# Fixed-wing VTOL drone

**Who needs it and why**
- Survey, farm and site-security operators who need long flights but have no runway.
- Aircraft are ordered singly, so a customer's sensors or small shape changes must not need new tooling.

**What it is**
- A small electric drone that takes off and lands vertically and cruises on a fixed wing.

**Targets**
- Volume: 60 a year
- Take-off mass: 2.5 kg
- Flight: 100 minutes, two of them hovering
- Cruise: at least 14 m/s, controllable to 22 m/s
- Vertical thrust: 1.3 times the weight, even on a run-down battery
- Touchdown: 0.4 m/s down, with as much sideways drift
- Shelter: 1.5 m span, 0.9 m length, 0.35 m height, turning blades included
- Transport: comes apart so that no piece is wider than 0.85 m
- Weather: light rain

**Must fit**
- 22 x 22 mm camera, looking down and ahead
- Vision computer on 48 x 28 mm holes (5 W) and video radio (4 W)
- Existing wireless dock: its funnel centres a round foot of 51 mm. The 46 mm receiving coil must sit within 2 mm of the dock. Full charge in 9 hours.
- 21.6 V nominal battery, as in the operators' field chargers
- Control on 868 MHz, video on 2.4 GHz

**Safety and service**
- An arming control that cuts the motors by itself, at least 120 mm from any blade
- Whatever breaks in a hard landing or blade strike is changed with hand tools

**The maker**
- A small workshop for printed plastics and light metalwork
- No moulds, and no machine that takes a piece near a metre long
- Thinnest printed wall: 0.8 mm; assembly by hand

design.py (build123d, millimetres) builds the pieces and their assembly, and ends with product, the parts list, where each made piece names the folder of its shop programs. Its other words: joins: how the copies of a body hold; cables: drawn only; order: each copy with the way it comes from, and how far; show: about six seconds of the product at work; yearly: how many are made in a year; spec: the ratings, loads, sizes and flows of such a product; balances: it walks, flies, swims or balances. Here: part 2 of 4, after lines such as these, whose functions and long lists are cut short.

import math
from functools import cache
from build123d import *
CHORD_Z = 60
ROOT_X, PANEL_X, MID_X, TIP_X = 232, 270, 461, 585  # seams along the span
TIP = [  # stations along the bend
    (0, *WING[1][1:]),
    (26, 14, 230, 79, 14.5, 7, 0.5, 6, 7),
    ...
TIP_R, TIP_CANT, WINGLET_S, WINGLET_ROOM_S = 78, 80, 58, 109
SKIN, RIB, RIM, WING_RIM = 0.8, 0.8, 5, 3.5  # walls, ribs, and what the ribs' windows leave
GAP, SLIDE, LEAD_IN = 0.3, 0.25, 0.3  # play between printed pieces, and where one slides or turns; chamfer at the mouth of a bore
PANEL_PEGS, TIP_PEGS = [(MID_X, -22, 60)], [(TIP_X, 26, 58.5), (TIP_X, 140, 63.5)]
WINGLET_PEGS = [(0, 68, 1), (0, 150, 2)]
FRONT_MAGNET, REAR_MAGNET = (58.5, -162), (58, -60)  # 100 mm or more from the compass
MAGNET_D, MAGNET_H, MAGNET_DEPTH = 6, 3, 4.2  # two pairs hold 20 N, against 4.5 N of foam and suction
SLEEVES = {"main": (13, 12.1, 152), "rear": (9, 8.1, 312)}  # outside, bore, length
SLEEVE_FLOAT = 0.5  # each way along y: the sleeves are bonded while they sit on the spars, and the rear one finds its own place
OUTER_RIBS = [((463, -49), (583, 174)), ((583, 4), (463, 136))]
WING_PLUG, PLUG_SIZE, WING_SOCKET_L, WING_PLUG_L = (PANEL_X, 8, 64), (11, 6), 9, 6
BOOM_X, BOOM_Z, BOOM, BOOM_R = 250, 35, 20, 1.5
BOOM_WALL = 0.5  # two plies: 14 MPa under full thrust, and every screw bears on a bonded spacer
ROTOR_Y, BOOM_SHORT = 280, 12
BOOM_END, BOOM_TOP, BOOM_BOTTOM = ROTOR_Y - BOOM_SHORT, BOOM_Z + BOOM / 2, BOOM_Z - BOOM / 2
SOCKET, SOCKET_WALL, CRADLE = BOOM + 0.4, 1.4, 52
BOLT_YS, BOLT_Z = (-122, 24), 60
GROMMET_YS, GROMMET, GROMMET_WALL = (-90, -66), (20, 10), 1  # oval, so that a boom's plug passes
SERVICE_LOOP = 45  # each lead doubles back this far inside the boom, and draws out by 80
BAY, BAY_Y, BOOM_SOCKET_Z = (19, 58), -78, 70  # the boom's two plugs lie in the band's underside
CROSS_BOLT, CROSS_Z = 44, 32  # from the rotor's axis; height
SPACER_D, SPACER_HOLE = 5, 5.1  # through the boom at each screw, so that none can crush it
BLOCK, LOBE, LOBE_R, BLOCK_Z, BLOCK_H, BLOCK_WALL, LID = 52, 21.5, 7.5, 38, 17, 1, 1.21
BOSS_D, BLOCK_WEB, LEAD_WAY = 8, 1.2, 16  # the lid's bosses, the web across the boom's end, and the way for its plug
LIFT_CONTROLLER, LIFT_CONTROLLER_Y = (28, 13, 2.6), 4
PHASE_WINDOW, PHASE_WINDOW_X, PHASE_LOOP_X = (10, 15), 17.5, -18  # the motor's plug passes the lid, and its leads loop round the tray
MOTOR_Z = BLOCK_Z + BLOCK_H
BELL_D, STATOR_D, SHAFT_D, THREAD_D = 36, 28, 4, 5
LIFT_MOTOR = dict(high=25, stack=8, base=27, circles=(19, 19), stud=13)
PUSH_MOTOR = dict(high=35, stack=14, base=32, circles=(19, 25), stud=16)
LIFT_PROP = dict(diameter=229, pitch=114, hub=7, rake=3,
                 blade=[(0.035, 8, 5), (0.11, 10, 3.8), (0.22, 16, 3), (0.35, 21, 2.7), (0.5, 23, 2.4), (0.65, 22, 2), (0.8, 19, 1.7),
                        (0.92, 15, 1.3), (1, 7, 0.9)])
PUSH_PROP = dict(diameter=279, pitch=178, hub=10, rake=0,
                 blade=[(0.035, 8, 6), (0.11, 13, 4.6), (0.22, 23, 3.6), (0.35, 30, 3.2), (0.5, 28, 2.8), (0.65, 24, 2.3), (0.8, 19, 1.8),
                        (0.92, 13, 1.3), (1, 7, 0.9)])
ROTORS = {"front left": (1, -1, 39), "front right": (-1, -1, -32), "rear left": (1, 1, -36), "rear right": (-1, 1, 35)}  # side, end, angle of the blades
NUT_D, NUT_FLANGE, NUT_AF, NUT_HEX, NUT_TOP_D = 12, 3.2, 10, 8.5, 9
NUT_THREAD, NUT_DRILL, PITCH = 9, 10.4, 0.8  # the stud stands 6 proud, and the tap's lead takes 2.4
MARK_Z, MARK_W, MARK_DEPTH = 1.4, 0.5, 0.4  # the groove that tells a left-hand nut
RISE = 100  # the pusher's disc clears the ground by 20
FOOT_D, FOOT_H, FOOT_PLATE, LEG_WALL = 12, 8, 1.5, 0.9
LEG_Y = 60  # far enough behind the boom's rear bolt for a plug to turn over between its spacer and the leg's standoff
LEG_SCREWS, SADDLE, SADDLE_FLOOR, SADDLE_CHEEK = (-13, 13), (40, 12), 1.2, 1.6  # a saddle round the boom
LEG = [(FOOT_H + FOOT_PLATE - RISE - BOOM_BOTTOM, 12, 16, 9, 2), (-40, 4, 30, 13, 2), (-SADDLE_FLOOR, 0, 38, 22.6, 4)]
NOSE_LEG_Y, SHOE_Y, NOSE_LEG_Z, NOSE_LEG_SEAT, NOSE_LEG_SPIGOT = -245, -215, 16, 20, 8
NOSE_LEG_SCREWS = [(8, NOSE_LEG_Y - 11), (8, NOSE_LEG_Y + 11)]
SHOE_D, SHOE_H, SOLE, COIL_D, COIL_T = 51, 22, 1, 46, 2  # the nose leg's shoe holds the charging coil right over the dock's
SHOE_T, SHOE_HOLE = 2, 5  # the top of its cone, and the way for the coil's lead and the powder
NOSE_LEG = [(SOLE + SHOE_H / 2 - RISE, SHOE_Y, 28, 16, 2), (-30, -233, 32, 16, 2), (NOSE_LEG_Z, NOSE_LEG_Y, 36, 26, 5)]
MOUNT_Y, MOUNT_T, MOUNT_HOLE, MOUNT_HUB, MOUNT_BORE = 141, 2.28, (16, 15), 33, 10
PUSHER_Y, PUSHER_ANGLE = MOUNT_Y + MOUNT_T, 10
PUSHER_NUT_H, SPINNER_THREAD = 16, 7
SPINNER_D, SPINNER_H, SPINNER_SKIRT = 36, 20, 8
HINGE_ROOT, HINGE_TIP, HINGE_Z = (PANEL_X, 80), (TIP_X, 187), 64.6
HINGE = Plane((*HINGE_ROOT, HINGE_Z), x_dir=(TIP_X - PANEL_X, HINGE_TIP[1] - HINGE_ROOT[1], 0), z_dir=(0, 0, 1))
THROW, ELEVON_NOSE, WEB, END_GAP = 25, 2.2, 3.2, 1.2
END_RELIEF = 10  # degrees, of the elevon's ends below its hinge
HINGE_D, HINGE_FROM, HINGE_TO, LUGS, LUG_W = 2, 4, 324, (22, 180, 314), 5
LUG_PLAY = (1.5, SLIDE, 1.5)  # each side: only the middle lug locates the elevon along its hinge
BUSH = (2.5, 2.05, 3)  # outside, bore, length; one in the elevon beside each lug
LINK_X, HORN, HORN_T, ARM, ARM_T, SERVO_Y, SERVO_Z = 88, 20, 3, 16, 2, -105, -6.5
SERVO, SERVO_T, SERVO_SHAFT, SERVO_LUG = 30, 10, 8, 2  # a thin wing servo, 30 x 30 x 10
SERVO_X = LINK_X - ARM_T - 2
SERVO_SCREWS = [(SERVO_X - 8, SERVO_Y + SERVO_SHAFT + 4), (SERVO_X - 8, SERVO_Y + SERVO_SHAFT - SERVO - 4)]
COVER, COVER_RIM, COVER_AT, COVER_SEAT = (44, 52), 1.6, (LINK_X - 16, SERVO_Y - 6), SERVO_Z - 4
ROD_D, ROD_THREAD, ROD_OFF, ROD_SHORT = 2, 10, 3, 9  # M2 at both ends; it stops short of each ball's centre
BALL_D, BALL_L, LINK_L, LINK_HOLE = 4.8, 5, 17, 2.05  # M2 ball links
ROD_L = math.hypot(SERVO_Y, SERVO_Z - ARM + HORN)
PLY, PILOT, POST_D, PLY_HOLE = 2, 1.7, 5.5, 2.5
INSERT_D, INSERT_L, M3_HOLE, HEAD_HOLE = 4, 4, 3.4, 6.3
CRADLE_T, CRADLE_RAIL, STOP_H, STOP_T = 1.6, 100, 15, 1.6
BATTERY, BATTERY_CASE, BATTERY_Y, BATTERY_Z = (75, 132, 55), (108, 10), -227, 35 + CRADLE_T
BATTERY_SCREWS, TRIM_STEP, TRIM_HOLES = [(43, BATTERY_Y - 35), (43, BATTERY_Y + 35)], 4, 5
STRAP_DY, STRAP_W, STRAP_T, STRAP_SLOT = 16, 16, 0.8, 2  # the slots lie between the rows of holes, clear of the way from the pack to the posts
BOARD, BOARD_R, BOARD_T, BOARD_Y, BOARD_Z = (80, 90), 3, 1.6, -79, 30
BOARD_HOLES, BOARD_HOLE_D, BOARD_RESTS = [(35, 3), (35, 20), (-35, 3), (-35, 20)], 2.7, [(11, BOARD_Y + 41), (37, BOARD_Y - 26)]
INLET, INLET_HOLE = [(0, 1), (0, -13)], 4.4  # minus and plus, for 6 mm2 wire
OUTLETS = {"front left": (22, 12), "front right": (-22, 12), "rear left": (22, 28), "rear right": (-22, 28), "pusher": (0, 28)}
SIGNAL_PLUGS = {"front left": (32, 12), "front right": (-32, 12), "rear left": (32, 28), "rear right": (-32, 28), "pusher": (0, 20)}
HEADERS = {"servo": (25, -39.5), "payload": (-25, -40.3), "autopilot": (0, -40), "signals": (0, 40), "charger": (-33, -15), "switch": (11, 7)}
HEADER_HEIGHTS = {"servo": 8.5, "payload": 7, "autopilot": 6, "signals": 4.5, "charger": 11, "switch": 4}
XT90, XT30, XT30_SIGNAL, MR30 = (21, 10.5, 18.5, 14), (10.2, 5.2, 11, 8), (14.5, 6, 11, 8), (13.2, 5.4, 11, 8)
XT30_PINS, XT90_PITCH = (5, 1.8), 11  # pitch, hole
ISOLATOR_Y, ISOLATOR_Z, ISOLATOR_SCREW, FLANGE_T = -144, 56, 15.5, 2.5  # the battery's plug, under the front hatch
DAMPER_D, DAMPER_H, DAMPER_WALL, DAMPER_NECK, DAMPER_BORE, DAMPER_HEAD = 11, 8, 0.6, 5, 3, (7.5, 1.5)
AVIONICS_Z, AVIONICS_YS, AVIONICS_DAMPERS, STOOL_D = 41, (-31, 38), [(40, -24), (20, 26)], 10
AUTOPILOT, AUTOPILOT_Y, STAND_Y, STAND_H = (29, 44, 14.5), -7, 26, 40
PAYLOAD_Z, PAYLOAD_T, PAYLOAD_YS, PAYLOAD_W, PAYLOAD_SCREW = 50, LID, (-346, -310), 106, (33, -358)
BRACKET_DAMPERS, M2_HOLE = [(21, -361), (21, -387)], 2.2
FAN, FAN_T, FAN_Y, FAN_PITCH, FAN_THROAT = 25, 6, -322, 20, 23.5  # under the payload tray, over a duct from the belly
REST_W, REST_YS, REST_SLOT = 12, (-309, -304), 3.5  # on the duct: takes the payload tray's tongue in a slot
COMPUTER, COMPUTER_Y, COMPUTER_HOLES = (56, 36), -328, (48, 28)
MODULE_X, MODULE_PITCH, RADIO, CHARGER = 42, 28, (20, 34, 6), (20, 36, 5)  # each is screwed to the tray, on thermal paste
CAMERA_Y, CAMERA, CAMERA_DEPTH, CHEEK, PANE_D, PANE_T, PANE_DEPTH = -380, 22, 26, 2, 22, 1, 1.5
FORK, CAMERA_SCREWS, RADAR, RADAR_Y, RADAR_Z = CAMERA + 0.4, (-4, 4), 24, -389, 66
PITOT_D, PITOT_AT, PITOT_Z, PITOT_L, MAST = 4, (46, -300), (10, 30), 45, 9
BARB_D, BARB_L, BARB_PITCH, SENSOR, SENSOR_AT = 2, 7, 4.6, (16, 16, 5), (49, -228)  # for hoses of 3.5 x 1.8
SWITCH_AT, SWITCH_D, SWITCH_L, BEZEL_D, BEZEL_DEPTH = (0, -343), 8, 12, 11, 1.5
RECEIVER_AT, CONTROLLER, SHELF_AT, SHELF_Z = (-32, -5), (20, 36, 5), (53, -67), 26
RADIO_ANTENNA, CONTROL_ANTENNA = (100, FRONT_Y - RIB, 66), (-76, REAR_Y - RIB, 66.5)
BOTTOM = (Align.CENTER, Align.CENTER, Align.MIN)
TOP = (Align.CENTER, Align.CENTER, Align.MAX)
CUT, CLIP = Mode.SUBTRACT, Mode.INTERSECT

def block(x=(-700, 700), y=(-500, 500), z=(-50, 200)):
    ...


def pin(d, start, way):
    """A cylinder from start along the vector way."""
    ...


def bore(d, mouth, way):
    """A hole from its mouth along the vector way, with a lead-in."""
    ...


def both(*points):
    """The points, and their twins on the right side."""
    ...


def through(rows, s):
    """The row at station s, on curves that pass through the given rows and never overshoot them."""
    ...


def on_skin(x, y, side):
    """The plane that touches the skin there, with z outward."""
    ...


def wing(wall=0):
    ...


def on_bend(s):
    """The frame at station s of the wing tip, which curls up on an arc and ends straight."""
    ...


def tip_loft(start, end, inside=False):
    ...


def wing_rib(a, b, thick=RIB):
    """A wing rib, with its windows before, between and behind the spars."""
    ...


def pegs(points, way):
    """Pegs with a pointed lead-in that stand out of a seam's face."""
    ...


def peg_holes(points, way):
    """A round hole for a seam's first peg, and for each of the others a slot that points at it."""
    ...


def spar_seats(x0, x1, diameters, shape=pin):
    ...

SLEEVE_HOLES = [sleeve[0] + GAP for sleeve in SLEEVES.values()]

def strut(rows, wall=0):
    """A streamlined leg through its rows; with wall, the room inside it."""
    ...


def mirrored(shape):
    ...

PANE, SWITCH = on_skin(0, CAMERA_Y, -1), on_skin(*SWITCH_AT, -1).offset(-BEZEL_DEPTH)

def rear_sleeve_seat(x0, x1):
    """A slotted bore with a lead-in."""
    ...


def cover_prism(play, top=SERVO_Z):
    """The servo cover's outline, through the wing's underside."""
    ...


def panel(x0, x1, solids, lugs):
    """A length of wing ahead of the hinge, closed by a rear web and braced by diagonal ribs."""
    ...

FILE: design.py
@cache
def make_outer_wing_left():
    collar = (0, SLEEVE_HOLES[1] + 1.8 + 2 * SLEEVE_FLOAT)
    sleeve_end = PANEL_X + SLEEVES["rear"][2]
    solids = [*(wing_rib(*ends) for ends in OUTER_RIBS), *spar_seats(MID_X, MID_X + 5, collar), *spar_seats(sleeve_end - 5, TIP_X, collar)]
    with BuildPart() as shell:
        add(panel(MID_X, TIP_X, solids, LUGS[2:]))
        add([rear_sleeve_seat(MID_X, sleeve_end + 1), *spar_seats(sleeve_end, TIP_X + 1, (0, 7)), *peg_holes(PANEL_PEGS, (1, 0, 0))], mode=CUT)
        add(pegs(TIP_PEGS, (1, 0, 0)))
    return shell.part


def make_outer_wing_right():
    return mirrored(make_outer_wing_left())


@cache
def make_tip_bend_left():
    with BuildPart() as shell:
        add(tip_loft(0, WINGLET_S))
        add(tip_loft(0.9, WINGLET_S - 0.9, inside=True), mode=CUT)
        for s, y, z, length, width in ((0, 83, 3, 92, 13), (WINGLET_S, 109, 1.5, 62, 7)):  # windows in the end ribs
            with BuildSketch(Plane(on_bend(s)) * Plane.YZ), Locations((y, z)):
                SlotOverall(length, width)
            extrude(amount=2, both=True, mode=CUT)
        add(peg_holes(TIP_PEGS, (1, 0, 0)), mode=CUT)
        add([on_bend(WINGLET_S) * peg for peg in pegs(WINGLET_PEGS, (1, 0, 0))])
    return shell.part


def make_tip_bend_right():
    return mirrored(make_tip_bend_left())


@cache
def make_winglet_left():
    with BuildPart() as shell:
        add(tip_loft(WINGLET_S, TIP[-1][0]))
        add(tip_loft(WINGLET_S + 0.9, WINGLET_ROOM_S, inside=True), mode=CUT)
        with BuildSketch(Plane(on_bend(WINGLET_S)) * Plane.YZ), Locations((109, 1.5)):  # lets the powder out
            SlotOverall(62, 7)
        extrude(amount=2, both=True, mode=CUT)
        add([on_bend(WINGLET_S) * hole for hole in peg_holes(WINGLET_PEGS, (1, 0, 0))], mode=CUT)
    return shell.part


def make_winglet_right():
    return mirrored(make_winglet_left())


def behind_nose(inset):
    """All that lies behind the elevon's nose, which is bevelled both ways to swing."""
    nose = -ELEVON_NOSE + inset
    with BuildPart() as prism:
        with BuildSketch(HINGE * Plane.YZ.offset(-20)):
            Polygon((nose + 3, 10), (nose, 1.3), (nose, -1.3), (nose + 7.4, -15), (60, -15), (60, 10), align=None)
        extrude(amount=400)
    return prism.part


def between_ends():
    """All that lies between the elevon's ends. On the swept hinge their lower corners swing sideways, so they are undercut"""
    root, tip, reach = PANEL_X + END_GAP, TIP_X - END_GAP, 20
    back = reach * math.tan(math.radians(END_RELIEF))
    with BuildPart() as prism:
        with BuildSketch(Plane.XZ), Locations((0, HINGE_Z)):
            Polygon((root, reach), (root, 0), (root + back, -reach), (tip - back, -reach), (tip, 0), (tip, reach), align=None)
        extrude(amount=-300)
    return prism.part


LUG_SLOTS = [(x - LUG_W / 2 - play, x + LUG_W / 2 + play) for x, play in zip(LUGS, LUG_PLAY)]


@cache
def make_elevon_left():
    horn_x = LINK_X - HORN_T / 2
    with BuildPart() as room:
        add(wing(SKIN))
        add(behind_nose(0.9), mode=CLIP)
        add([*(HINGE * block((x0 - BUSH[2] - 0.8, x1 + 1.5), (-5, 4.2), (-20, 20)) for x0, x1 in LUG_SLOTS),
             HINGE * block((horn_x - HORN_T / 2 - 0.5, horn_x + HORN_T / 2 + 0.5), (2, 20), (-20, 20))], mode=CUT)
    with BuildPart() as elevon:
        add(wing())
        add(between_ends(), mode=CLIP)
        add(behind_nose(0), mode=CLIP)
        with BuildSketch(HINGE * Plane.YZ.offset(horn_x)):  # the horn
            Polygon((6.5, -4), (19, -4), (2.8, -HORN - 1), (-3, -HORN + 0.5), align=None)
            with Locations((0, -HORN)):
                Circle(3.1)
                Circle(LINK_HOLE / 2, mode=CUT)
        extrude(amount=HORN_T / 2, both=True)
        add(room.part, mode=CUT)
        add([HINGE * pin(HINGE_D + SLIDE, (0, 0, 0), (350, 0, 0)),
             *(HINGE * block(slot, (-5, 3), (-20, 20)) for slot in LUG_SLOTS),
             *(HINGE * pin(BUSH[0] + 0.1, (x0 + 1, 0, 0), (-BUSH[2] - 1, 0, 0)) for x0, _ in LUG_SLOTS)], mode=CUT)
    return elevon.part


def make_elevon_right():
    return mirrored(make_elevon_left())


@cache
def make_servo_cover_left():
    """Flush in the underside; its two screws also clamp the servo's lugs"""
    with BuildPart() as room:
        add(wing(SKIN))
        add([HINGE * pin(6.6, (x, y, SERVO_Z - SERVO_LUG / 2), (0, 0, -20)) for x, y in SERVO_SCREWS], mode=CUT)
    with BuildPart() as cover:
        add(wing())
        add(cover_prism(-GAP), mode=CLIP)
        add(room.part, mode=CUT)
        with Locations(*[HINGE * Pos(x, y, COVER_SEAT) for x, y in SERVO_SCREWS]):
            Cylinder(2.4, 10, align=TOP, mode=CUT)
            Cylinder(PLY_HOLE / 2, 10, mode=CUT)
        with BuildSketch(HINGE.offset(SERVO_Z)), Locations((LINK_X - ARM_T / 2, SERVO_Y)):
            SlotOverall(24, 4, rotation=90)
        extrude(amount=-20, mode=CUT)
    return cover.part


def make_servo_cover_right():
    return mirrored(make_servo_cover_left())


def make_pushrod():
    """Straight wire, M2 at both ends: turning a ball link on it sets the elevon's neutral"""
    with BuildPart() as rod:
        Cylinder(ROD_D / 2, ROD_L - 2 * ROD_SHORT, align=BOTTOM)
    return rod.part


# ======== Booms and motor blocks ========

LOBES = [(sx * LOBE, sy * LOBE) for sx in (1, -1) for sy in (1, -1)]
SADDLE_YS = [LEG_Y + y for y in LEG_SCREWS]


def make_boom():
    """Roll-wrapped carbon-fibre tube, which its supplier cuts and drills."""
    with BuildPart() as boom:
        with BuildSketch(Plane.XZ):
            RectangleRounded(BOOM, BOOM, BOOM_R)
            RectangleRounded(BOOM - 2 * BOOM_WALL, BOOM - 2 * BOOM_WALL, BOOM_R - BOOM_WALL, mode=CUT)
        extrude(amount=BOOM_END, both=True)
        with Locations(*[(0, y, 0) for y in BOLT_YS]):
            Hole(SPACER_HOLE / 2)
        with BuildSketch(Plane.XY.offset(BOOM / 2)), Locations(*[(0, y) for y in GROMMET_YS]):
            SlotOverall(*GROMMET, rotation=90)
        extrude(amount=-2 * BOOM_WALL, mode=CUT)
        with Locations(*[Pos(0, y, CROSS_Z - BOOM_Z) * Rot(0, 90, 0) for y in (CROSS_BOLT - ROTOR_Y, ROTOR_Y - CROSS_BOLT, *SADDLE_YS)]):
            Hole(SPACER_HOLE / 2)
    return boom.part


def lobed(inset=0):
    with BuildSketch() as outline:
        Rectangle(BLOCK - 2 * inset, BLOCK - 2 * inset)
        with Locations(*LOBES):
            Circle(LOBE_R - inset)
        fillet(outline.vertices().filter_by(lambda v: min(abs(v.X), abs(v.Y)) < LOBE - 1), 6 + inset)
    return outline.sketch


def make_motor_block():
    """A tray for the speed controller, on a socket for the boom. The thrust goes from the lid's bosses through ribs into the wall,
    and through the wall and a web beside it into the socket. Origin: the rotor's axis at the tray's underside; the boom comes from -y."""
    boom_z, outside, web_y = BOOM_Z - BLOCK_Z, SOCKET + 2 * SOCKET_WALL, BLOCK_WEB / 2 - BOOM_SHORT
    with BuildPart() as socket:
        with BuildSketch(Plane.XZ.offset(BOOM_SHORT - BLOCK_WEB)), Locations((0, boom_z)):
            RectangleRounded(outside, outside, 2.5)
        extrude(amount=CRADLE - BOOM_SHORT + BLOCK_WEB)
        add(block(y=(-CRADLE - 1, -BLOCK / 2), z=(boom_z + 5, 30)), mode=CUT)
    with BuildPart() as tray:
        extrude(lobed(), BLOCK_H)
        fillet(tray.faces().sort_by(Axis.Z)[-1].edges(), 0.7)
        extrude(Pos(0, 0, BLOCK_WALL) * lobed(BLOCK_WALL), BLOCK_H, mode=CUT)
        with BuildSketch():
            for x, y in LOBES:
                with Locations((x, y)):
                    Circle(BOSS_D / 2)
                    for way in ((x, 0), (0, y)):
                        with Locations(Vector(way).normalized() * (LOBE_R - BLOCK_WALL / 2) / 2):
                            Rectangle(LOBE_R - BLOCK_WALL / 2, BLOCK_WALL, rotation=90 * (way[0] == 0))
            with Locations((0, web_y)):
                Rectangle(BLOCK - BLOCK_WALL, BLOCK_WEB)
            with Locations(*both((SOCKET / 2 + BLOCK_WALL / 2, web_y))):
                Rectangle(BLOCK_WALL, (BLOCK - BLOCK_WALL) / 2 + web_y, align=(Align.CENTER, Align.MAX))
        extrude(amount=BLOCK_H - LID)
        add(socket.part)
        with BuildSketch(Plane.XZ.offset(BOOM_SHORT)), Locations((0, boom_z)):
            RectangleRounded(SOCKET, SOCKET, 1.2)
        extrude(amount=CRADLE, mode=CUT)
        mouth = tray.faces().sort_by(Axis.Y)[0].edges()
        chamfer(mouth.filter_by(lambda e: abs(e.center().X) < SOCKET / 2 + 0.1 and e.center().Z > boom_z - SOCKET / 2 - 0.1), 0.4)
        add(block((-LEAD_WAY / 2, LEAD_WAY / 2), (-BOOM_SHORT - 3, -BOOM_SHORT + 2), (BLOCK_WALL, boom_z + outside / 2 + 0.5)), mode=CUT)
        with Locations(Pos(0, -CROSS_BOLT, CROSS_Z - BLOCK_Z) * Rot(0, 90, 0)):
            Hole(M3_HOLE / 2)
        add([bore(INSERT_D, (x, y, BLOCK_H - LID), (0, 0, -6.5)) for x, y in LOBES], mode=CUT)
        with BuildSketch(), Locations((-9, 17.5), (-19, 4), (19, 4)), GridLocations(4.4, 0, 2, 1):  # cooling slots
            SlotOverall(11, 2.8, rotation=90)
        extrude(amount=BLOCK_WALL, mode=CUT)
    return tray.part


def base_holes(motor):
    """A motor's four tapped holes, on its diagonals."""
    return [(motor["circles"][k % 2] / 2 * math.cos(math.radians(45 + 90 * k)), motor["circles"][k % 2] / 2 * math.sin(math.radians(45 + 90 * k)))
            for k in range(4)]


def make_block_lid():
    """The motor's seat and heat sink: aluminium, flush inside the block's rim and clamped on its brass inserts."""
    with BuildPart() as lid:
        extrude(lobed(BLOCK_WALL + 0.2), LID)
        with Locations(*LOBES, *base_holes(LIFT_MOTOR)):
            Hole(M3_HOLE / 2)
        Hole(4)
        with BuildSketch():  # the phase leads come up at one side, and the rotor's wash goes in under the bell
            with Locations((PHASE_WINDOW_X, 0)):
                RectangleRounded(*PHASE_WINDOW, 2)
            with PolarLocations(14.5, 3, 90, 270):
                RectangleRounded(6, 11, 2)
        extrude(amount=LID, mode=CUT)
    return lid.part


def make_leg():
    """Hollow and streamlined. Its saddle hugs the boom, with two screws in each cheek. Origin: the saddle's middle, under the boom"""
    (toe_z, toe_y, toe_chord, *_), (length, high) = LEG[0], SADDLE
    with BuildPart() as leg:
        with BuildSketch(Plane.YZ), Locations((0, -SADDLE_FLOOR)):
            Rectangle(length, high + SADDLE_FLOOR, align=(Align.CENTER, Align.MIN))
        extrude(amount=SOCKET / 2 + SADDLE_CHEEK, both=True)
        fillet(leg.edges().filter_by(Axis.X).group_by(Axis.Z)[-1], 5)
        add(block((-SOCKET / 2, SOCKET / 2), z=(0, 30)), mode=CUT)
        chamfer(leg.edges().filter_by(Axis.Y).group_by(Axis.Z)[-1].filter_by(lambda e: abs(e.center().X) < SOCKET / 2 + 0.1), LEAD_IN)
        with Locations(*[Pos(0, y, CROSS_Z - BOOM_BOTTOM) * Rot(0, 90, 0) for y in LEG_SCREWS]):
            Hole(M3_HOLE / 2)
        with BuildSketch():  # lets the powder out
            SlotOverall(26, 10, rotation=90)
        extrude(amount=-SADDLE_FLOOR, mode=CUT)
        add(strut(LEG).cut(strut(LEG, LEG_WALL)))
        with BuildSketch(Plane.XY.offset(toe_z)), Locations((0, toe_y)):
            SlotOverall(toe_chord + 2, FOOT_D, rotation=90)
            Circle(2, mode=CUT)
        extrude(amount=-FOOT_PLATE)
    return leg.part


def make_nose_leg():
    """Hollow and streamlined, on a round shoe that the dock's funnel centres; the coil's lead runs up inside.
    The shoe's cone runs on through the leg, so that it can land on its rim. A screw holds each corner of its root"""
    ground, rim, screws = SOLE - RISE, COIL_D / 2 + 0.2, both(*NOSE_LEG_SCREWS)
    with BuildPart() as room:
        add(strut(NOSE_LEG, LEG_WALL))
        add(block(z=(NOSE_LEG_Z - 1.6, 50)), mode=CUT)
    with BuildPart() as leg:
        add(strut(NOSE_LEG))
        add(room.part, mode=CUT)
        with BuildSketch(Plane.XZ.offset(-SHOE_Y)), Locations((0, ground)):
            Polygon((rim, 0), (SHOE_D / 2, 0), (SHOE_D / 2, COIL_T + 1), (4, SHOE_H), (SHOE_HOLE / 2, SHOE_H), (SHOE_HOLE / 2, SHOE_H - SHOE_T),
                    (4, SHOE_H - SHOE_T), (rim - 2, COIL_T + 0.9), (rim - 2, COIL_T + 0.3), (rim, COIL_T + 0.3), align=None)
        revolve(axis=Axis((0, SHOE_Y, 0), (0, 0, 1)))
        add([*(pin(BOSS_D, (x, y, NOSE_LEG_Z), (0, 0, -7)) for x, y in screws), pin(NOSE_LEG_SPIGOT, (0, NOSE_LEG_Y, NOSE_LEG_Z), (0, 0, 2))])
        add([*(bore(INSERT_D, (x, y, NOSE_LEG_Z), (0, 0, -5.5)) for x, y in screws), pin(6, (0, NOSE_LEG_Y, NOSE_LEG_Z + 3), (0, 0, -6))], mode=CUT)
    return leg.part


def nut_body():
    """Flange and hexagon of a propeller's nut."""
    with BuildPart() as nut:
        Cylinder(NUT_D / 2, NUT_FLANGE, align=BOTTOM)
        with BuildSketch():
            RegularPolygon(NUT_AF / 2, 6, major_radius=False)
        extrude(amount=NUT_HEX)
    return nut.part


def nut_thread():
    """M5, blind, with the tap drill's run-out and point"""
    core = (THREAD_D - PITCH) / 2
    with BuildPart() as hole:
        with BuildSketch(Plane.XZ):
            Polygon((0, 0), (THREAD_D / 2, 0), (THREAD_D / 2, NUT_THREAD), (core, NUT_THREAD), (core, NUT_DRILL),
                    (0, NUT_DRILL + core * math.tan(math.radians(31))), align=None)
        revolve()
    return hole.part


def make_propeller_nut():
    with BuildPart() as nut:
        add(nut_body())
        with Locations((0, 0, NUT_HEX)):
            Sphere(NUT_TOP_D / 2, arc_size1=0, align=BOTTOM)
        add(nut_thread(), mode=CUT)
    return nut.part


def make_left_hand_nut():
    """For the rotors that turn clockwise, whose drag would undo a right-hand thread."""
    with BuildPart() as nut:
        add(make_propeller_nut())
        with BuildSketch(Plane.XZ), Locations((NUT_D / 2 - MARK_DEPTH, MARK_Z)):
            Rectangle(1, MARK_W, align=Align.MIN)
        revolve(mode=CUT)
    return nut.part


# ======== Pusher ========

MOUNT_HOLES = [(sx * MOUNT_HOLE[0], sy * MOUNT_HOLE[1]) for sx in (1, -1) for sy in (1, -1)]


def cross_outline():
    with BuildSketch() as outline:
        Circle(MOUNT_HUB / 2)
        for x, y in MOUNT_HOLES[:2]:
            SlotCenterPoint((0, 0), (x, y), 10)
        fillet(outline.vertices().filter_by(lambda v: abs(math.hypot(v.X, v.Y) - MOUNT_HUB / 2) < 0.01 and min(abs(v.X), abs(v.Y)) > 1), 3)
    return outline.sketch


def make_cross_mount():
    with BuildPart() as cross:
        extrude(cross_outline(), MOUNT_T)
        with Locations(*MOUNT_HOLES, *MOTOR_HOLES):
            Hole(M3_HOLE / 2)
        Hole(MOUNT_BORE / 2)
    return cross.part


MOTOR_HOLES = [tuple(Vector(p).rotate(Axis.Z, 45))[:2] for p in base_holes(PUSH_MOTOR)]


def make_pusher_nut():
    """Clamps the pusher on its left-hand M5 shaft; its neck centres the spinner and takes its M3 screw"""
    with BuildPart() as nut:
        add(nut_body())
        Cylinder(NUT_TOP_D / 2, PUSHER_NUT_H, align=BOTTOM)
        chamfer(nut.edges().sort_by(Axis.Z)[-1], 0.5)
        add(nut_thread(), mode=CUT)
        with Locations((0, 0, PUSHER_NUT_H)):
            CounterBoreHole(1.25, 1.5, SPINNER_THREAD)
    return nut.part

def make_spinner():
    """Origin: the propeller hub's rear face. The skirt is notched round the blades' roots, which drive it."""
    with BuildPart() as spinner:
        for wall, mode in ((0, Mode.ADD), (1, CUT)):
            with BuildSketch(Plane.XZ):
                Ellipse(SPINNER_D / 2 - wall, SPINNER_H - wall)
                Rectangle(SPINNER_D, 2 * SPINNER_H, align=Align.MIN, mode=CLIP)
                Rectangle(SPINNER_D / 2 - wall, SPINNER_SKIRT, align=(Align.MIN, Align.MAX))
            revolve(mode=mode)
        with Locations((0, 0, PUSHER_NUT_H - 2)):
            Cylinder(NUT_TOP_D / 2 + 1.4, SPINNER_H - PUSHER_NUT_H + 0.4, align=BOTTOM)
            Cylinder(NUT_TOP_D / 2 + 0.15, 2, align=BOTTOM, mode=CUT)
        with Locations((0, 0, SPINNER_H)):
            CounterBoreHole(M3_HOLE / 2, HEAD_HOLE / 2, SPINNER_H - PUSHER_NUT_H - 1.5)
        with BuildSketch(Plane.YZ), Locations((0, -SPINNER_SKIRT)):
            RectangleRounded(16, 2 * SPINNER_SKIRT + 2, 4)
        extrude(amount=SPINNER_D, both=True, mode=CUT)
    return spinner.part


# ======== Trays and brackets ========

def avionics_tray_outline():
    front, rear = AVIONICS_YS
    with BuildSketch() as tray:
        Polygon((-47, front), (47, front), (47, front + 16), (27, rear), (-27, rear), (-47, front + 16), align=None)
        fillet(tray.vertices(), 5)
        with Locations(*both(*AVIONICS_DAMPERS)):
            Circle(DAMPER_NECK / 2, mode=CUT)
        with Locations((0, STAND_Y)):
            Rectangle(6 + GAP, 6 + GAP, mode=CUT)
        with Locations((26, -4)):
            SlotOverall(26, 12, rotation=90, mode=CUT)
        with Locations((0, AUTOPILOT_Y)):
            RectangleRounded(AUTOPILOT[0] - 12, AUTOPILOT[1] - 16, 3, mode=CUT)
    return tray.sketch


FAN_SCREWS = [(side * FAN_PITCH / 2, FAN_Y + side * FAN_PITCH / 2) for side in (1, -1)]
MODULE_HOLES = [(0, side * MODULE_PITCH / 2) for side in (1, -1)]
MODULE_SCREWS = both(*[(MODULE_X, COMPUTER_Y + y) for _, y in MODULE_HOLES])


def payload_tray_outline():
    """The heat spreader of radio and charger, with the fan's throat in its middle and a tongue behind that.
    Two arms reach into the nose cap and carry the bracket's four dampers."""
    (front, rear), (arm_x, arm_y), (ear_x, ear_y) = PAYLOAD_YS, BRACKET_DAMPERS[1], PAYLOAD_SCREW
    with BuildSketch() as tray:
        with Locations((0, (front + rear) / 2)):
            RectangleRounded(PAYLOAD_W, rear - front, 3)
        with Locations((0, REST_YS[0] + REST_SLOT)):
            RectangleRounded(FAN + 4, FAN, 2, align=(Align.CENTER, Align.MAX))
        for side in (1, -1):
            SlotCenterPoint((side * arm_x, (front + arm_y) / 2), (side * arm_x, arm_y), DAMPER_D)
            with Locations((side * (ear_x + 4 + arm_x) / 2, front)):
                RectangleRounded(ear_x + 4 - arm_x, 2 * (front - ear_y + 4), 4)
        with Locations((0, FAN_Y)):
            Circle(FAN_THROAT / 2, mode=CUT)
        with Locations(*both(*BRACKET_DAMPERS)):
            Circle(DAMPER_NECK / 2, mode=CUT)
        with Locations(*both(PAYLOAD_SCREW)):
            Circle(PLY_HOLE / 2, mode=CUT)
        with Locations(*FAN_SCREWS, *MODULE_SCREWS):
            Circle(M2_HOLE / 2, mode=CUT)
        with Locations((0, COMPUTER_Y)), GridLocations(*COMPUTER_HOLES, 2, 2):
            Circle(M2_HOLE / 2, mode=CUT)
    return tray.sketch


def make_battery_tray():
    """A cradle with a stop at each corner of the pack, rows of holes to set the balance, and an ear for the airspeed sensor."""
    side, end = BATTERY[0] / 2, BATTERY[1] / 2 + GAP
    with BuildPart() as tray:
        with BuildSketch():
            with Locations((0, BATTERY_Y)):
                Rectangle(2 * (side + GAP + STOP_T), 2 * (end + STOP_T))
                RectangleRounded(2 * BATTERY_SCREWS[0][0] + 7, CRADLE_RAIL, 4)
            with Locations(SENSOR_AT):
                RectangleRounded(*SENSOR[:2], 1.5)
            with Locations(*both(*BATTERY_SCREWS)), GridLocations(0, TRIM_STEP, 1, TRIM_HOLES):
                Circle(PLY_HOLE / 2, mode=CUT)
            with Locations((0, BATTERY_Y)):
                with GridLocations(BATTERY[0] + STRAP_SLOT, 2 * STRAP_DY, 2, 2):
                    Rectangle(STRAP_SLOT, STRAP_W + 1, mode=CUT)
                with GridLocations(0, end - 2, 1, 2):
                    RectangleRounded(2 * side - 12, end - 8, 6, mode=CUT)
                with GridLocations(0, 2 * end + 2 * STOP_T, 1, 2):
                    RectangleRounded(2 * side - 24, 4, 1, mode=CUT)
        extrude(amount=CRADLE_T)
        with BuildSketch(Plane.XY.offset(CRADLE_T)), Locations((0, BATTERY_Y)):
            Rectangle(2 * (side + GAP + STOP_T), 2 * (end + STOP_T))
            Rectangle(2 * (side + GAP), 2 * end, mode=CUT)
            Rectangle(2 * side - 16, 3 * end, mode=CUT)
            Rectangle(3 * side, 2 * end - 16, mode=CUT)
        extrude(amount=STOP_H)
    return tray.part


def make_avionics_tray():
    with BuildPart() as tray:
        extrude(avionics_tray_outline(), PLY)
    return tray.part


def make_payload_tray():
    with BuildPart() as tray:
        extrude(payload_tray_outline(), PAYLOAD_T)
    return tray.part


def make_receiver_stand():
    """Lifts the satellite receiver and compass away from the power wiring; its square tenon keeps the heading."""
    with BuildPart() as stand:
        Box(6, 6, PLY, align=TOP)
        Box(12, 12, 1.2, align=BOTTOM)
        Cylinder(3.5, STAND_H, align=BOTTOM)
        with BuildSketch(Plane.XY.offset(STAND_H)):
            RectangleRounded(22, 22, 3)
        extrude(amount=-1.2)
        Hole(2.2)
    return stand.part


CAMERA_AT = PANE.offset(-CAMERA_DEPTH)
CAMERA_HOLES = [CAMERA_AT.origin + CAMERA_AT.y_dir * y for y in CAMERA_SCREWS]
BRACKET_Z = PAYLOAD_Z + PAYLOAD_T + DAMPER_H


def make_nose_bracket():
    """A fork for the camera and a face for the radar, on four dampers round their centre of gravity."""
    inside, back, bottom = FORK / 2, BRACKET_DAMPERS[0][1] + 5, BRACKET_Z - 3
    with BuildPart() as bracket:
        with BuildSketch(Plane.YZ):
            Polygon((RADAR_Y, bottom), (back, bottom), (back, BRACKET_Z + PLY), (CAMERA_AT.origin.Y + 4, RADAR_Z + 1),
                    (RADAR_Y + 2, RADAR_Z + 10), (RADAR_Y, RADAR_Z + 10), align=None)
            with Locations(*[(p.Y, p.Z) for p in CAMERA_HOLES]):
                Circle(M2_HOLE / 2, mode=CUT)
        extrude(amount=inside + CHEEK, both=True)
        with BuildSketch(Plane.XY.offset(BRACKET_Z)):
            for x, y in BRACKET_DAMPERS:
                SlotCenterPoint((0, y), (x, y), 10)
            with Locations(*both(*BRACKET_DAMPERS)):
                Circle(DAMPER_NECK / 2, mode=CUT)
        extrude(amount=PLY)
        add([block((-inside, inside), (RADAR_Y + 1.6, 0)), block((-inside - CHEEK, inside + CHEEK), (-500, RADAR_Y))], mode=CUT)
    return bracket.part


def make_power_board():
    with BuildPart() as board:
        with BuildSketch():
            RectangleRounded(*BOARD, BOARD_R)
            with Locations(*BOARD_HOLES):
                Circle(BOARD_HOLE_D / 2, mode=CUT)
            with Locations(*INLET):
                Circle(INLET_HOLE / 2, mode=CUT)
            with Locations(*OUTLETS.values()), GridLocations(XT30_PINS[0], 0, 2, 1):
                Circle(XT30_PINS[1] / 2, mode=CUT)
        extrude(amount=BOARD_T)
    return board.part


# ======== Bought units ========

def stack_z(motor):
    """Where the stator's laminations begin and end."""
    return 8.5, 8.5 + motor["stack"]


def bearing_zs(motor):
    return 2, stack_z(motor)[1] - 3


def stator(motor):
    """Base, bearing tube and twelve teeth."""
    bottom, top = stack_z(motor)
    with BuildPart() as fixed:
        Cylinder(motor["base"] / 2, 4.5, align=BOTTOM)
        Cylinder(6.5, top + 1, align=BOTTOM)
        with BuildSketch(Plane.XY.offset(bottom)):
            Circle(STATOR_D / 2)
            Circle(STATOR_D / 2 - 1, mode=CUT)
            with PolarLocations(STATOR_D / 2, 12, 15):
                Rectangle(4, 1.6, mode=CUT)
            with PolarLocations(9.8, 12):
                Rectangle(7.2, 2)
        extrude(amount=motor["stack"])
        Hole(3.7)
        for z0, z1 in ((0, bearing_zs(motor)[0] + 4), (bearing_zs(motor)[1], top + 1)):
            add(pin(9, (0, 0, z0), (0, 0, z1 - z0)), mode=CUT)
        with Locations(*base_holes(motor)):
            Cylinder(1.5, 4.5, align=BOTTOM, mode=CUT)
    return fixed.part


def winding(motor):
    """Twelve coils and the ring that links them"""
    bottom, top = stack_z(motor)
    with BuildPart() as coils:
        for k in range(12):
            with BuildSketch(Plane.YZ.rotated((0, 0, 30 * k)).offset(8.4)), Locations((0, (bottom + top) / 2)):
                SlotOverall(motor["stack"] + 4, 4.3, rotation=90)
                Rectangle(2, motor["stack"], mode=CUT)
            extrude(amount=4.3)
        with BuildSketch(Plane.XY.offset(bottom - 2.6)):
            Circle(11)
            Circle(9.5, mode=CUT)
        extrude(amount=1.4)
    return coils.part


def bell(motor):
    """Spoked bell with fourteen magnets and its shaft; the propeller's knurled seat is drawn plain"""
    bottom, top = stack_z(motor)
    high, rim = motor["high"], motor["high"] - 2
    with BuildPart() as rotor:
        with BuildSketch(Plane.XZ):
            Polygon((BELL_D / 2 - 1.2, 6), (BELL_D / 2, 6), (BELL_D / 2, rim - 0.8), (BELL_D / 2 - 0.8, rim), (6.5, rim + 1), (6.5, high),
                    (THREAD_D / 2, high),
                    (THREAD_D / 2, high + motor["stud"]), (0, high + motor["stud"]), (0, 0.5), (3, 0.5), (3, 1.9), (SHAFT_D / 2 - 0.02, 1.9),
                    (SHAFT_D / 2 - 0.02, top + 1.1),
                    (3, top + 1.1), (3, rim - 2.5), (BELL_D / 2 - 1.2, rim - 2), align=None)
        revolve()
        with BuildSketch(Plane.XY.offset(rim - 3)):
            Circle(BELL_D / 2 - 2)
            Circle(7, mode=CUT)
            with PolarLocations(11, 6):
                Rectangle(12, 2.4, mode=CUT)
        extrude(amount=5, mode=CUT)
        with BuildSketch(Plane.XY.offset(bottom)), PolarLocations(STATOR_D / 2 + 1.65, 14):
            Rectangle(2.7, 5.2)
        extrude(amount=motor["stack"])
    return rotor.part


def propeller(prop, hand):
    """Two twisted blades along x that push toward +z; hand 1 turns anticlockwise seen from there."""
    def blade_section(share, chord, thick):
        r = share * prop["diameter"] / 2
        twist = min(math.atan(prop["pitch"] / (2 * math.pi * r)), math.radians(10 + 110 * share))
        points = []
        for k in range(-6, 7):
            u = 1 - math.cos(k * math.pi / 12)
            half = 1.3 * thick * math.sqrt(u) * (1 - u) + 0.15 * u
            ahead, up = chord * (0.45 - u), math.copysign(half, k) + 0.12 * chord * u * (1 - u) - 0.02 * chord
            points.append(Vector(r, hand * (ahead * math.cos(twist) - up * math.sin(twist)),
                                 prop["hub"] / 2 + prop["rake"] * share + ahead * math.sin(twist) + up * math.cos(twist)))
        return Wire([Edge.make_spline(points, parameters=list(range(13))), Edge.make_line(points[-1], points[0])])

    shares = [prop["blade"][0][0], 0.11, 0.2, 0.3, 0.4, 0.5, 0.6, 0.7, 0.8, 0.88, 0.94, 0.98, 1]
    blade = Solid.make_loft([blade_section(share, *through(prop["blade"], share)) for share in shares])
    with BuildPart() as whole:
        Cylinder(7, prop["hub"], align=BOTTOM)
        with PolarLocations(0, 2):
            add(blade)
        Hole(THREAD_D / 2 + 0.05)
    return whole.part


def make_servo():
    """Origin: where the shaft leaves the case, along z; x runs aft."""
    with BuildPart() as case:
        with Locations((SERVO_SHAFT - SERVO / 2, 0, 0)):
            Box(SERVO, SERVO_T, SERVO, align=TOP)
        fillet(case.edges().filter_by(Axis.Z), 1.2)
        with BuildSketch(Plane.XZ), Locations((SERVO_SHAFT - SERVO / 2, SERVO_SCREWS[0][0] - SERVO_X)):
            SlotCenterToCenter(SERVO + 8, 7)
            with GridLocations(SERVO + 8, 0, 2, 1):
                Circle(PLY_HOLE / 2, mode=CUT)
        extrude(amount=SERVO_LUG / 2, both=True)
        Cylinder(2.55, 8, align=TOP, mode=CUT)
    return case.part


def make_servo_arm():
    """The splined output shaft with its arm, along x."""
    with BuildPart() as output:
        with Locations((0, 0, -7.9)):
            Cylinder(2.5, 10, align=BOTTOM)
        with BuildSketch(Plane.XY.offset(LINK_X - ARM_T - SERVO_X)):
            Circle(3.8)
            SlotCenterPoint((ARM / 2, 0), (ARM, 0), 5)
            with Locations((ARM, 0)):
                Circle(LINK_HOLE / 2, mode=CUT)
        extrude(amount=ARM_T)
    return output.part


def make_link_ball():
    """Origin: the ball's centre; its collar points along -z."""
    with BuildPart() as ball:
        Sphere(BALL_D / 2)
        with Locations((0, 0, -ROD_OFF)):
            Cylinder(1.5, BALL_L, align=BOTTOM)
            Cylinder(2.4, 1, align=BOTTOM)
        split(bisect_by=Plane.XY.offset(BALL_L - ROD_OFF), keep=Keep.BOTTOM)
        Hole(ROD_D / 2)
    return ball.part


def make_ball_link():
    """The eye round the ball, and its shank along x."""
    with BuildPart() as link:
        Cylinder(3.7, 2.8)
        add(pin(4, (4.5, 0, 0), (LINK_L - 4.5, 0, 0)))
        with Locations((3.5, 0, 0)):
            Box(4, 3, 2.4)
        Sphere(BALL_D / 2 + 0.01, mode=CUT)
        add(pin(ROD_D, (LINK_L, 0, 0), (-ROD_THREAD, 0, 0)), mode=CUT)
    return link.part


def make_battery():
    """Six pairs of 21700 cells lying across, in a shrunk sleeve, under the case of their board and fuse."""
    (width, length, high), (case_length, case_high) = BATTERY, BATTERY_CASE
    cells = high - case_high
    with BuildPart() as pack:
        with BuildSketch(Plane.YZ):
            with Locations((0, cells / 2)):
                RectangleRounded(length, cells, 11)
            with Locations((0, high)):
                RectangleRounded(case_length, 2 * case_high, 2, align=(Align.CENTER, Align.MAX))
            with Locations((0, -2.5)), GridLocations(length / 6, 0, 5, 1):
                Circle(3.5, mode=CUT)
        extrude(amount=width / 2, both=True)
    return pack.part


def make_battery_strap():
    width, _, high = BATTERY
    with BuildPart() as strap:
        with BuildSketch(Plane.XZ), Locations((0, (high - CRADLE_T) / 2)):
            RectangleRounded(width + 2 * STRAP_T, high + CRADLE_T + 2 * STRAP_T, STRAP_T)
            Rectangle(width, high + CRADLE_T, mode=CUT)
        extrude(amount=STRAP_W / 2, both=True)
    return strap.part


def module(width, length, high, *parts):
    """A bought board or case, with its larger parts as (x, y, width, length, height) on top."""
    with BuildPart() as unit:
        with BuildSketch():
            RectangleRounded(width, length, 1.5)
        extrude(amount=high)
        for x, y, *size in parts:
            with Locations((x, y, high)):
                Box(*size, align=BOTTOM)
    return unit.part


def make_computer():
    with BuildPart() as unit:
        with Locations((0, 0, 4)):
            add(module(*COMPUTER, 1.6, (0, 0, 30, 26, 3), *((x, 0, 1.2, 26, 11) for x in range(-12, 13, 4)), (0, -15.5, 20, 4, 3),
                       (0, 15.5, 20, 4, 4)))
        with GridLocations(*COMPUTER_HOLES, 2, 2):
            Cylinder(2, 4, align=BOTTOM)
            Cylinder(1, 5.6, align=BOTTOM, mode=CUT)
    return unit.part


def cooled_module(size, *parts):
    """A module on an aluminium base, with two tapped holes."""
    with BuildPart() as unit:
        add(module(*size, *parts))
        with Locations(*MODULE_HOLES):
            Hole(1)
    return unit.part


def make_fan():
    """It blows along z. Its rotor is drawn in one with the frame"""
    with BuildPart() as fan:
        with BuildSketch():
            RectangleRounded(FAN, FAN, 2)
            Circle(FAN_THROAT / 2, mode=CUT)
            Circle(FAN_THROAT / 4)
            with GridLocations(FAN_PITCH, FAN_PITCH, 2, 2):
                Circle(M2_HOLE / 2, mode=CUT)
        extrude(amount=FAN_T)
        with Locations((0, 0, FAN_T)):
            Box(FAN - 1, 1.5, 1, align=TOP)
            Box(1.5, FAN - 1, 1, align=TOP)
        with PolarLocations(FAN_THROAT / 3, 7), Locations((0, 0, FAN_T / 2 - 0.5)):
            Box(FAN_THROAT / 4, 4.5, 0.5, rotation=(35, 0, 0))
    return fan.part


def make_camera():
    """It looks along z."""
    with BuildPart() as camera:
        Box(CAMERA, CAMERA, 14)
        fillet(camera.edges().filter_by(Axis.Z), 2)
        Cylinder(7, CAMERA_DEPTH - 5, align=BOTTOM)
        add([pin(2, (side * CAMERA / 2, y, 0), (-side * 4, 0, 0)) for side in (1, -1) for y in CAMERA_SCREWS], mode=CUT)
    return camera.part


def make_arming_switch():
    """Origin: under its bezel."""
    with BuildPart() as switch:
        Cylinder(SWITCH_D / 2, SWITCH_L, align=TOP)
        Cylinder(BEZEL_D / 2, BEZEL_DEPTH - 0.3, align=BOTTOM)
        Cylinder(3, BEZEL_DEPTH + 1, align=BOTTOM)
    return switch.part


def make_pitot_tube():
    """Pitot-static probe on a mast: the mouth leads to the front barb, the side holes to the rear one."""
    (low, high), barb, static_y = PITOT_Z, BARB_PITCH / 2, 16 - PITOT_L
    with BuildPart() as probe:
        with BuildSketch(Plane.XY.offset(low - PITOT_D / 2 - 0.5)):
            SlotOverall(MAST, PITOT_D, rotation=90)
        extrude(amount=high - low + PITOT_D / 2 + 0.5)
        add([pin(PITOT_D - 0.2, (0, 0, low), (0, -PITOT_L, 0)), *(pin(BARB_D, (0, y, high), (0, 0, BARB_L)) for y in (-barb, barb))])
        for y, z, start in ((-barb, low + 0.6, -PITOT_L), (barb, low - 0.9, static_y - 1)):
            add([pin(1, (0, start, z), (0, y - start, 0)), pin(1.2, (0, y, z - 0.6), (0, 0, high + BARB_L - z + 0.6))], mode=CUT)
        add(pin(0.6, (-PITOT_D, static_y, low - 0.9), (2 * PITOT_D, 0, 0)), mode=CUT)
    return probe.part


def make_airspeed_sensor():
    with BuildPart() as sensor:
        add(module(*SENSOR))
        with Locations((0, 0, SENSOR[2])), GridLocations(0, BARB_PITCH, 1, 2):
            Cylinder(BARB_D / 2, BARB_L, align=BOTTOM)
            Cylinder(0.6, BARB_L, align=BOTTOM, mode=CUT)
    return sensor.part


def keyed(width, depth):
    """The outline of the XT plugs: two corners are cut off, so that they go in one way only."""
    with BuildSketch() as outline:
        Rectangle(width, depth)
        chamfer(outline.vertices().group_by(Axis.X)[0], depth / 4)
    return outline.sketch


def xt_socket(width, depth, high, _, pitch=0, hole=0):
    """With pitch and hole, on two pins for a board."""
    with BuildPart() as socket:
        extrude(keyed(width, depth), high)
        if pitch:
            with GridLocations(pitch, 0, 2, 1):
                Cylinder(hole / 2 - 0.1, BOARD_T + 1, align=TOP)
        extrude(Pos(0, 0, high / 2) * keyed(width - 1.4, depth - 1.4), high, mode=CUT)
    return socket.part


def make_battery_socket():
    """For a panel: a flange at its mouth, and two solder cups below."""
    with BuildPart() as socket:
        with BuildSketch(Plane.XY.offset(XT90[2])):
            RectangleRounded(2 * ISOLATOR_SCREW + 8, XT90[1] + 3, 3)
            add(keyed(*XT90[:2]), mode=CUT)
            with GridLocations(2 * ISOLATOR_SCREW, 0, 2, 1):
                Circle(PLY_HOLE / 2, mode=CUT)
        extrude(amount=-FLANGE_T)
        add(xt_socket(*XT90))
        with GridLocations(XT90_PITCH, 0, 2, 1):
            Cylinder(2.5, 8, align=TOP)
    return socket.part


def xt_plug(width, depth, high, grip):
    with BuildPart() as plug:
        extrude(Pos(0, 0, high / 2) * keyed(width - 1.36, depth - 1.36), high / 2)
        extrude(Pos(0, 0, high) * keyed(width, depth), grip)
    return plug.part


def make_wing_socket():
    with BuildPart() as socket:
        Box(*PLUG_SIZE, WING_SOCKET_L, align=TOP)
        Box(PLUG_SIZE[0] - 2, PLUG_SIZE[1] - 2, 5, align=TOP, mode=CUT)
        chamfer(socket.faces().sort_by(Axis.Z)[-1].inner_wires()[0].edges(), 0.6)
    return socket.part


def make_wing_plug():
    with BuildPart() as plug:
        Box(*PLUG_SIZE, WING_PLUG_L, align=BOTTOM)
        Box(PLUG_SIZE[0] - 2.2, PLUG_SIZE[1] - 2.2, 4.8, align=TOP)
        chamfer(plug.faces().sort_by(Axis.Z)[0].edges(), 0.8)
    return plug.part


def ring(outside, inside, length, lead_in=0):
    """A tube, washer or disc, up from z = 0."""
    with BuildPart() as part:
        Cylinder(outside / 2, length, align=BOTTOM)
        if lead_in:
            chamfer(part.edges().filter_by(GeomType.CIRCLE), lead_in)
        if inside:
            Hole(inside / 2)
    return part.part


def make_boom_grommet():
    """Its groove lies between z = 0 and the boom's wall."""
    with BuildPart() as grommet:
        for grow, z, high, mode in ((2.5, -1, 1, Mode.ADD), (0, 0, BOOM_WALL, Mode.ADD), (2.5, BOOM_WALL, 1, Mode.ADD), (-2 * GROMMET_WALL, -1, 3, CUT)):
            with BuildSketch(Plane.XY.offset(z)):
                SlotOverall(GROMMET[0] + grow, GROMMET[1] + grow, rotation=90)
            extrude(amount=high, mode=mode)
    return grommet.part


def make_damper():
    """Origin: on the plate that carries it. Its necks are drawn as the two plates stretch them."""
    (head_d, head_h), neck = DAMPER_HEAD, DAMPER_NECK / 2
    low, high = -PAYLOAD_T, DAMPER_H + PLY
    with BuildSketch() as room, Locations((0, DAMPER_H / 2)):
        Circle(DAMPER_D / 2 - DAMPER_WALL)
        Rectangle(2 * DAMPER_D, DAMPER_H - 2 * DAMPER_WALL, mode=CLIP)
    with BuildPart() as ball:
        with BuildSketch(Plane.XZ):
            with Locations((0, DAMPER_H / 2)):
                Circle(DAMPER_D / 2)
                Rectangle(DAMPER_D, DAMPER_H, align=(Align.MIN, Align.CENTER), mode=CLIP)
            Polygon((0, low - head_h), (neck, low - head_h), (head_d / 2, low - 0.5), (head_d / 2, low), (neck, low), (neck, high), (head_d / 2, high),
                    (head_d / 2, high + 0.5), (neck, high + head_h), (0, high + head_h), align=None)
            add(room.sketch, mode=CUT)
            Rectangle(DAMPER_BORE, 4 * DAMPER_H, mode=CUT)
        revolve()
    return ball.part


def screw(d, length, head_d, head_h, domed=True):
    with BuildPart() as part:
        Cylinder(head_d / 2, head_h, align=BOTTOM)
        fillet(part.edges().sort_by(Axis.Z)[-1], 0.8 * head_h if domed else 0.3)
        Cylinder(d / 2, length, align=TOP)
        with BuildSketch(Plane.XY.offset(head_h)):
            RegularPolygon(d / 3, 6, major_radius=False)
        extrude(amount=-0.6 * head_h, mode=CUT)
    return part.part


def nylon_nut(d, flats, hexagon, high):
    with BuildPart() as nut:
        with BuildSketch():
            RegularPolygon(flats / 2, 6, major_radius=False)
        extrude(amount=hexagon)
        Cylinder(flats / 2 - 0.15, high, align=BOTTOM)
        Hole(d / 2)
    return nut.part


def make_insert():
    with BuildPart() as insert:
        Cylinder(INSERT_D / 2, INSERT_L, align=TOP)
        Hole(1.5)
    return insert.part


def make_foot():
    with BuildPart() as foot:
        Cone(FOOT_D / 2 - 1, FOOT_D / 2, FOOT_H, align=TOP)
    return foot.part


# ======== Places ========

def facing(origin, z_dir, x_dir=None):
    return Plane(origin, x_dir=x_dir, z_dir=z_dir).location


def twins(place):
    """A place on the left side and its twin on the right, for a piece that is symmetric about its own XZ plane."""
    plane, flip = Plane(place), lambda v: Vector(-v.X, v.Y, v.Z)
    return [place, facing(flip(plane.origin), flip(plane.z_dir), flip(plane.x_dir))]


def upright(points, z):
    return [Pos(x, y, z) for x, y in points]


def inverted(points, z):
    return [Pos(x, y, z) * Rot(180, 0, 0) for x, y in points]


SIDES = ("left", "right")
HERE = Pos(0, 0, RISE)
CORNERS = [Pos(side * BOOM_X, end * ROTOR_Y, 0) * Rot(0, 0, 90 - 90 * end) for side, end, _ in ROTORS.values()]
HUBS = [Pos(side * BOOM_X, end * ROTOR_Y, MOTOR_Z) * Rot(0, 0, angle) for side, end, angle in ROTORS.values()]
CW_HUBS, CCW_HUBS = HUBS[::3], HUBS[1:3]
STATORS = [corner * Pos(0, 0, MOTOR_Z) for corner in CORNERS]
PROP_SEAT, NUT_SEAT = Pos(0, 0, LIFT_MOTOR["high"]), Pos(0, 0, LIFT_MOTOR["high"] + LIFT_PROP["hub"])
CROSSINGS = [facing((side * BOOM_X, end * (ROTOR_Y - CROSS_BOLT), CROSS_Z), (1, 0, 0)) for side, end, _ in ROTORS.values()]
SADDLE_CROSSINGS = [facing((x, y, CROSS_Z), (1, 0, 0)) for x, y in both(*[(BOOM_X, y) for y in SADDLE_YS])]
BLOCK_SCREWS, SADDLE_SCREWS = ([place * Rot(turn, 0, 0) * Pos(0, 0, SOCKET / 2 + wall) for place in places for turn in (0, 180)]
                               for places, wall in ((CROSSINGS, SOCKET_WALL), (SADDLE_CROSSINGS, SADDLE_CHEEK)))
BOOM_BOLTS, LEGS = both(*[(BOOM_X, y) for y in BOLT_YS]), both((BOOM_X, LEG_Y))
LIFT_PLUG = facing((LIFT_CONTROLLER[0] / 2, LIFT_CONTROLLER_Y + (LIFT_CONTROLLER[1] + MR30[0]) / 2, BLOCK_Z + BLOCK_WALL + MR30[1] / 2), (-1, 0, 0), (0, 1, 0))
CROSS = facing((0, MOUNT_Y, CHORD_Z), (0, 1, 0), (1, 0, 0))
PUSHER_STATOR = CROSS * Pos(0, 0, MOUNT_T) * Rot(0, 0, 45)
PUSHER_HUB = CROSS * Pos(0, 0, MOUNT_T) * Rot(0, 0, PUSHER_ANGLE)
PUSHER_NUT = PUSHER_HUB * Pos(0, 0, PUSH_MOTOR["high"] + PUSH_PROP["hub"])
ALONG_HINGE = [Plane(place) for place in twins(facing(HINGE.origin, HINGE.x_dir, HINGE.y_dir))]


def hinged(x, y, z):
    return HINGE.from_local_coords((x, y, z))


SERVOS = twins(facing(hinged(SERVO_X, SERVO_Y, SERVO_Z), HINGE.x_dir, HINGE.y_dir))
ARMS = twins(facing(hinged(SERVO_X, SERVO_Y, SERVO_Z), HINGE.x_dir, (0, 0, -1)))
ARM_PIN, HORN_PIN = hinged(LINK_X, SERVO_Y, SERVO_Z - ARM), hinged(LINK_X, 0, -HORN)
RODS = twins(facing(ARM_PIN + HINGE.x_dir * ROD_OFF, HINGE.x_dir, HORN_PIN - ARM_PIN))
LINKS = [rod * end for rod in RODS for end in (Location(), Pos(ROD_L, 0, 0) * Rot(0, 0, 180))]
LINK_BACKS = [link * Pos(0, 0, -ROD_OFF - thick) * Rot(180, 0, 0) for link, thick in zip(LINKS, (ARM_T, HORN_T) * 2)]
MAGNET_FRAMES = [on_skin(x, y, 1).offset(-MAGNET_DEPTH).location for x, y in both(FRONT_MAGNET, REAR_MAGNET)]
BOARD_TOP, AVIONICS_TOP, PAYLOAD_TOP = BOARD_Z + BOARD_T, AVIONICS_Z + PLY, PAYLOAD_Z + PAYLOAD_T
OUTLET_SPOTS = [(x, BOARD_Y + y) for x, y in OUTLETS.values()]
BOOM_PLUGS = inverted(both(*[(BOOM_X, y) for y in GROMMET_YS]), BOOM_SOCKET_Z)
ISOLATOR = Pos(0, ISOLATOR_Y, ISOLATOR_Z + FLANGE_T - XT90[2])
PUSHER_PLUG = Pos(SHELF_AT[0], SHELF_AT[1] - 14, SHELF_Z + CONTROLLER[2])
DAMPERS = upright(both(*AVIONICS_DAMPERS), AVIONICS_Z - DAMPER_H) + upright(both(*BRACKET_DAMPERS), PAYLOAD_TOP)
ANTENNAS = [facing(p, (0, -1, 0), (1, 0, 0)) for p in (*both(RADIO_ANTENNA), CONTROL_ANTENNA)]


# ======== Wiring ========
# Rail     source                            volts  amps             loads
# battery  6S2P pack, XT90 plug, 6 mm2       21.6   24 hover, 87     power board: shunts, then the motor switch and the three converters
# motors   power board, four MOSFETs         21.6   22 hover, 85     five speed controllers, by XT30 plugs; their leads and the phase leads are 16 AWG PTFE, 2 across
# servo    power board, first converter      6      2                two elevon servos, through the autopilot's servo rail
# avionics power board, second converter     5      1                autopilot, satellite and control receivers, airspeed sensor, fan
# payload  power board, third converter      12     1.2              computer, and through it camera, radar and radio
# charge   dock's coil, charging board       25.2   1.5              battery, through the power board; the pack balances itself and ends the charge
# Each motor has its own 35 A controller, which limits the current to PEAK_AMPS: what that winding takes at full signal and 21.6 V.
# Together 2 x 20 + 2 x 13 + 19 + 2 for the converters = 87 A, for the seconds of a transition; the XT90 bears 90 for good.
# Fuses: 80 A slow in the pack, which carries 110% for hours; on the power board, 2 A before each converter and 3 A before the charger's lead.
# The board reports the pack's voltage and current. The autopilot's five motor signals cross it and run beside the power cores of each lead.
# Stopping: the arming switch lies in the MOSFETs' gate circuit and cuts the motor rail by itself; so does the autopilot, on the radio's command.
# The XT90 under the front hatch isolates. On the dock the autopilot turns off the motor, servo and payload rails: 0.15 A stay, and a charge takes 7.5 hours.
# The fan runs from the autopilot's rail, so on the dock too. Each voltage has a family of plugs of its own on the power board.
# Control is on 868 MHz and video on 2.4 GHz, so that the radio can't deafen the pilot's link.
# A boom is wired on the bench and plugs into its band; the band's two leads run straight through the ribs' windows to the power board.
# A boom's leads draw out of it far enough to be plugged in by hand. Their two signal pins are crossed, so that a motor on the wrong socket doesn't start.
# Each lift motor plugs into its controller with the lid held 30 above the block. Its plug passes the lid, and the boom's plug passes block, boom and grommet.
# The pusher's lead goes in at the tail's air outlet, and plugs into its controller under the rear hatch.
# Leads between boards are sleeved and carry their own return. The small plugs on boards, and each servo's own plug behind its cover, aren't drawn

def lead(d, colour, *corners):
    """A cable through these corners, each rounded to 3.2 diameters."""
    points = [Vector(p) for p in corners]
    ways = [(b - a).normalized() for a, b in zip(points, points[1:])]
    stations = [(points[0], ways[0])]
    for corner, before, after in zip(points[1:], ways, ways[1:]):
        reach = max(3.2 * d * math.tan(math.radians(before.get_angle(after)) / 2), d)
        stations += [(corner - before * reach, before), (corner + after * reach, after)]
    stations.append((points[-1], ways[-1]))
    return {"d": d, "finish": colour + " rubber", "through": [["airframe", raised(p), spot(way)] for p, way in stations]}


def cores(d, colours, step, *corners):
    """Single cores side by side, each a step from the last."""
    return [lead(d, colour, *[Vector(p) + Vector(step) * (k - (len(colours) - 1) / 2) for p in corners]) for k, colour in enumerate(colours)]


def spot(point):
    return [round(v, 4) for v in Vector(point)]


def raised(point):
    """A point of the airframe, as it stands on its legs."""
    return spot(Vector(point) + HERE.position)


def header(name):
    x, y = HEADERS[name]
    return x, BOARD_Y + y, BOARD_TOP + HEADER_HEIGHTS[name]


def lift_leads(name):
    """From the power board to the band's socket, and from the boom's plug round its service loop to the controller."""
    side, end, _ = ROTORS[name]
    x, y = OUTLETS[name]
    down, plug_z = GROMMET_YS[end > 0], BOARD_TOP + XT30[2] + XT30[3]
    lane, turn, high, low = BOOM_X - end * 6.1, down - end * SERVICE_LOOP, BOOM_TOP - 3.1, BOOM_BOTTOM + 2.2
    body = [(abs(x), BOARD_Y + y, plug_z), (abs(x), BOARD_Y + y, 66), (55 + 10 * end, down, 66), (BOOM_X - XT30_SIGNAL[0] / 2, down, 66)]
    boom = [(BOOM_X, down, BOOM_SOCKET_Z - XT30_SIGNAL[2] - XT30_SIGNAL[3]), (BOOM_X, down, high), (lane, down - end * 15, high), (lane, turn, high),
            (lane, turn, low), (lane, down + end * 30, low), (lane, down + end * 70, high - 1), (lane, end * 180, high - 1), (BOOM_X, end * 215, high - 1),
            (BOOM_X, end * (ROTOR_Y + LIFT_CONTROLLER_Y - LIFT_CONTROLLER[1] / 2), high - 1)]
    body, boom = ([(side * x, y, z) for x, y, z in run] for run in (body, boom))
    return [lead(4.5, "black", *body), *cores(2, ("red", "white", "black"), (2.1, 0, 0), *boom)]


def signal_lead(name):
    """From its header into the sleeve of that motor's lead."""
    start, end = (Vector(x, BOARD_Y + y, BOARD_TOP + XT30[2] + XT30[3] + 1) for x, y in (SIGNAL_PLUGS[name], OUTLETS[name]))
    return lead(1.2, "white", (start.X, start.Y, BOARD_TOP + HEADER_HEIGHTS["signals"]), start, end)


def phase_leads(corner):
    """The motor's own three leads: from its plug round the tray, over the controller and up through the lid."""
    grip = (LIFT_PLUG * Pos(0, 0, MR30[2] + MR30[3])).position
    over, up, base = BLOCK_Z + 7.3, PHASE_WINDOW_X + 3, MOTOR_Z + 3.2
    runs = [[grip + (0, step, 0), (PHASE_LOOP_X - step, grip.Y + step, grip.Z), (PHASE_LOOP_X - step, -step, over), (up, -step, over), (up, -step, base),
             (LIFT_MOTOR["base"] / 2 - 0.1, -step, base)] for step in (-2.1, 0, 2.1)]
    return [lead(2, "black", *[(corner * Pos(*p)).position for p in run]) for run in runs]

def servo_leads(side):
    x, y, z = WING_PLUG
    runs = [[(AUTOPILOT[0] / 2, y, 53), (40, y, 62), (120, y, z), (x - 9, y, z)],
            [(x + 6, y, z), (x + 40, y, z), hinged(SERVO_X - SERVO - 18, SERVO_Y - 2, SERVO_Z + 2),
             hinged(SERVO_X - SERVO, SERVO_Y - 2, SERVO_Z + 2)]]
    return [core for run in runs for core in cores(1.2, ("brown", "red", "orange"), (0, 0, 1.2),
                                                   *[(side * p[0], p[1], p[2]) for p in map(tuple, run)])]
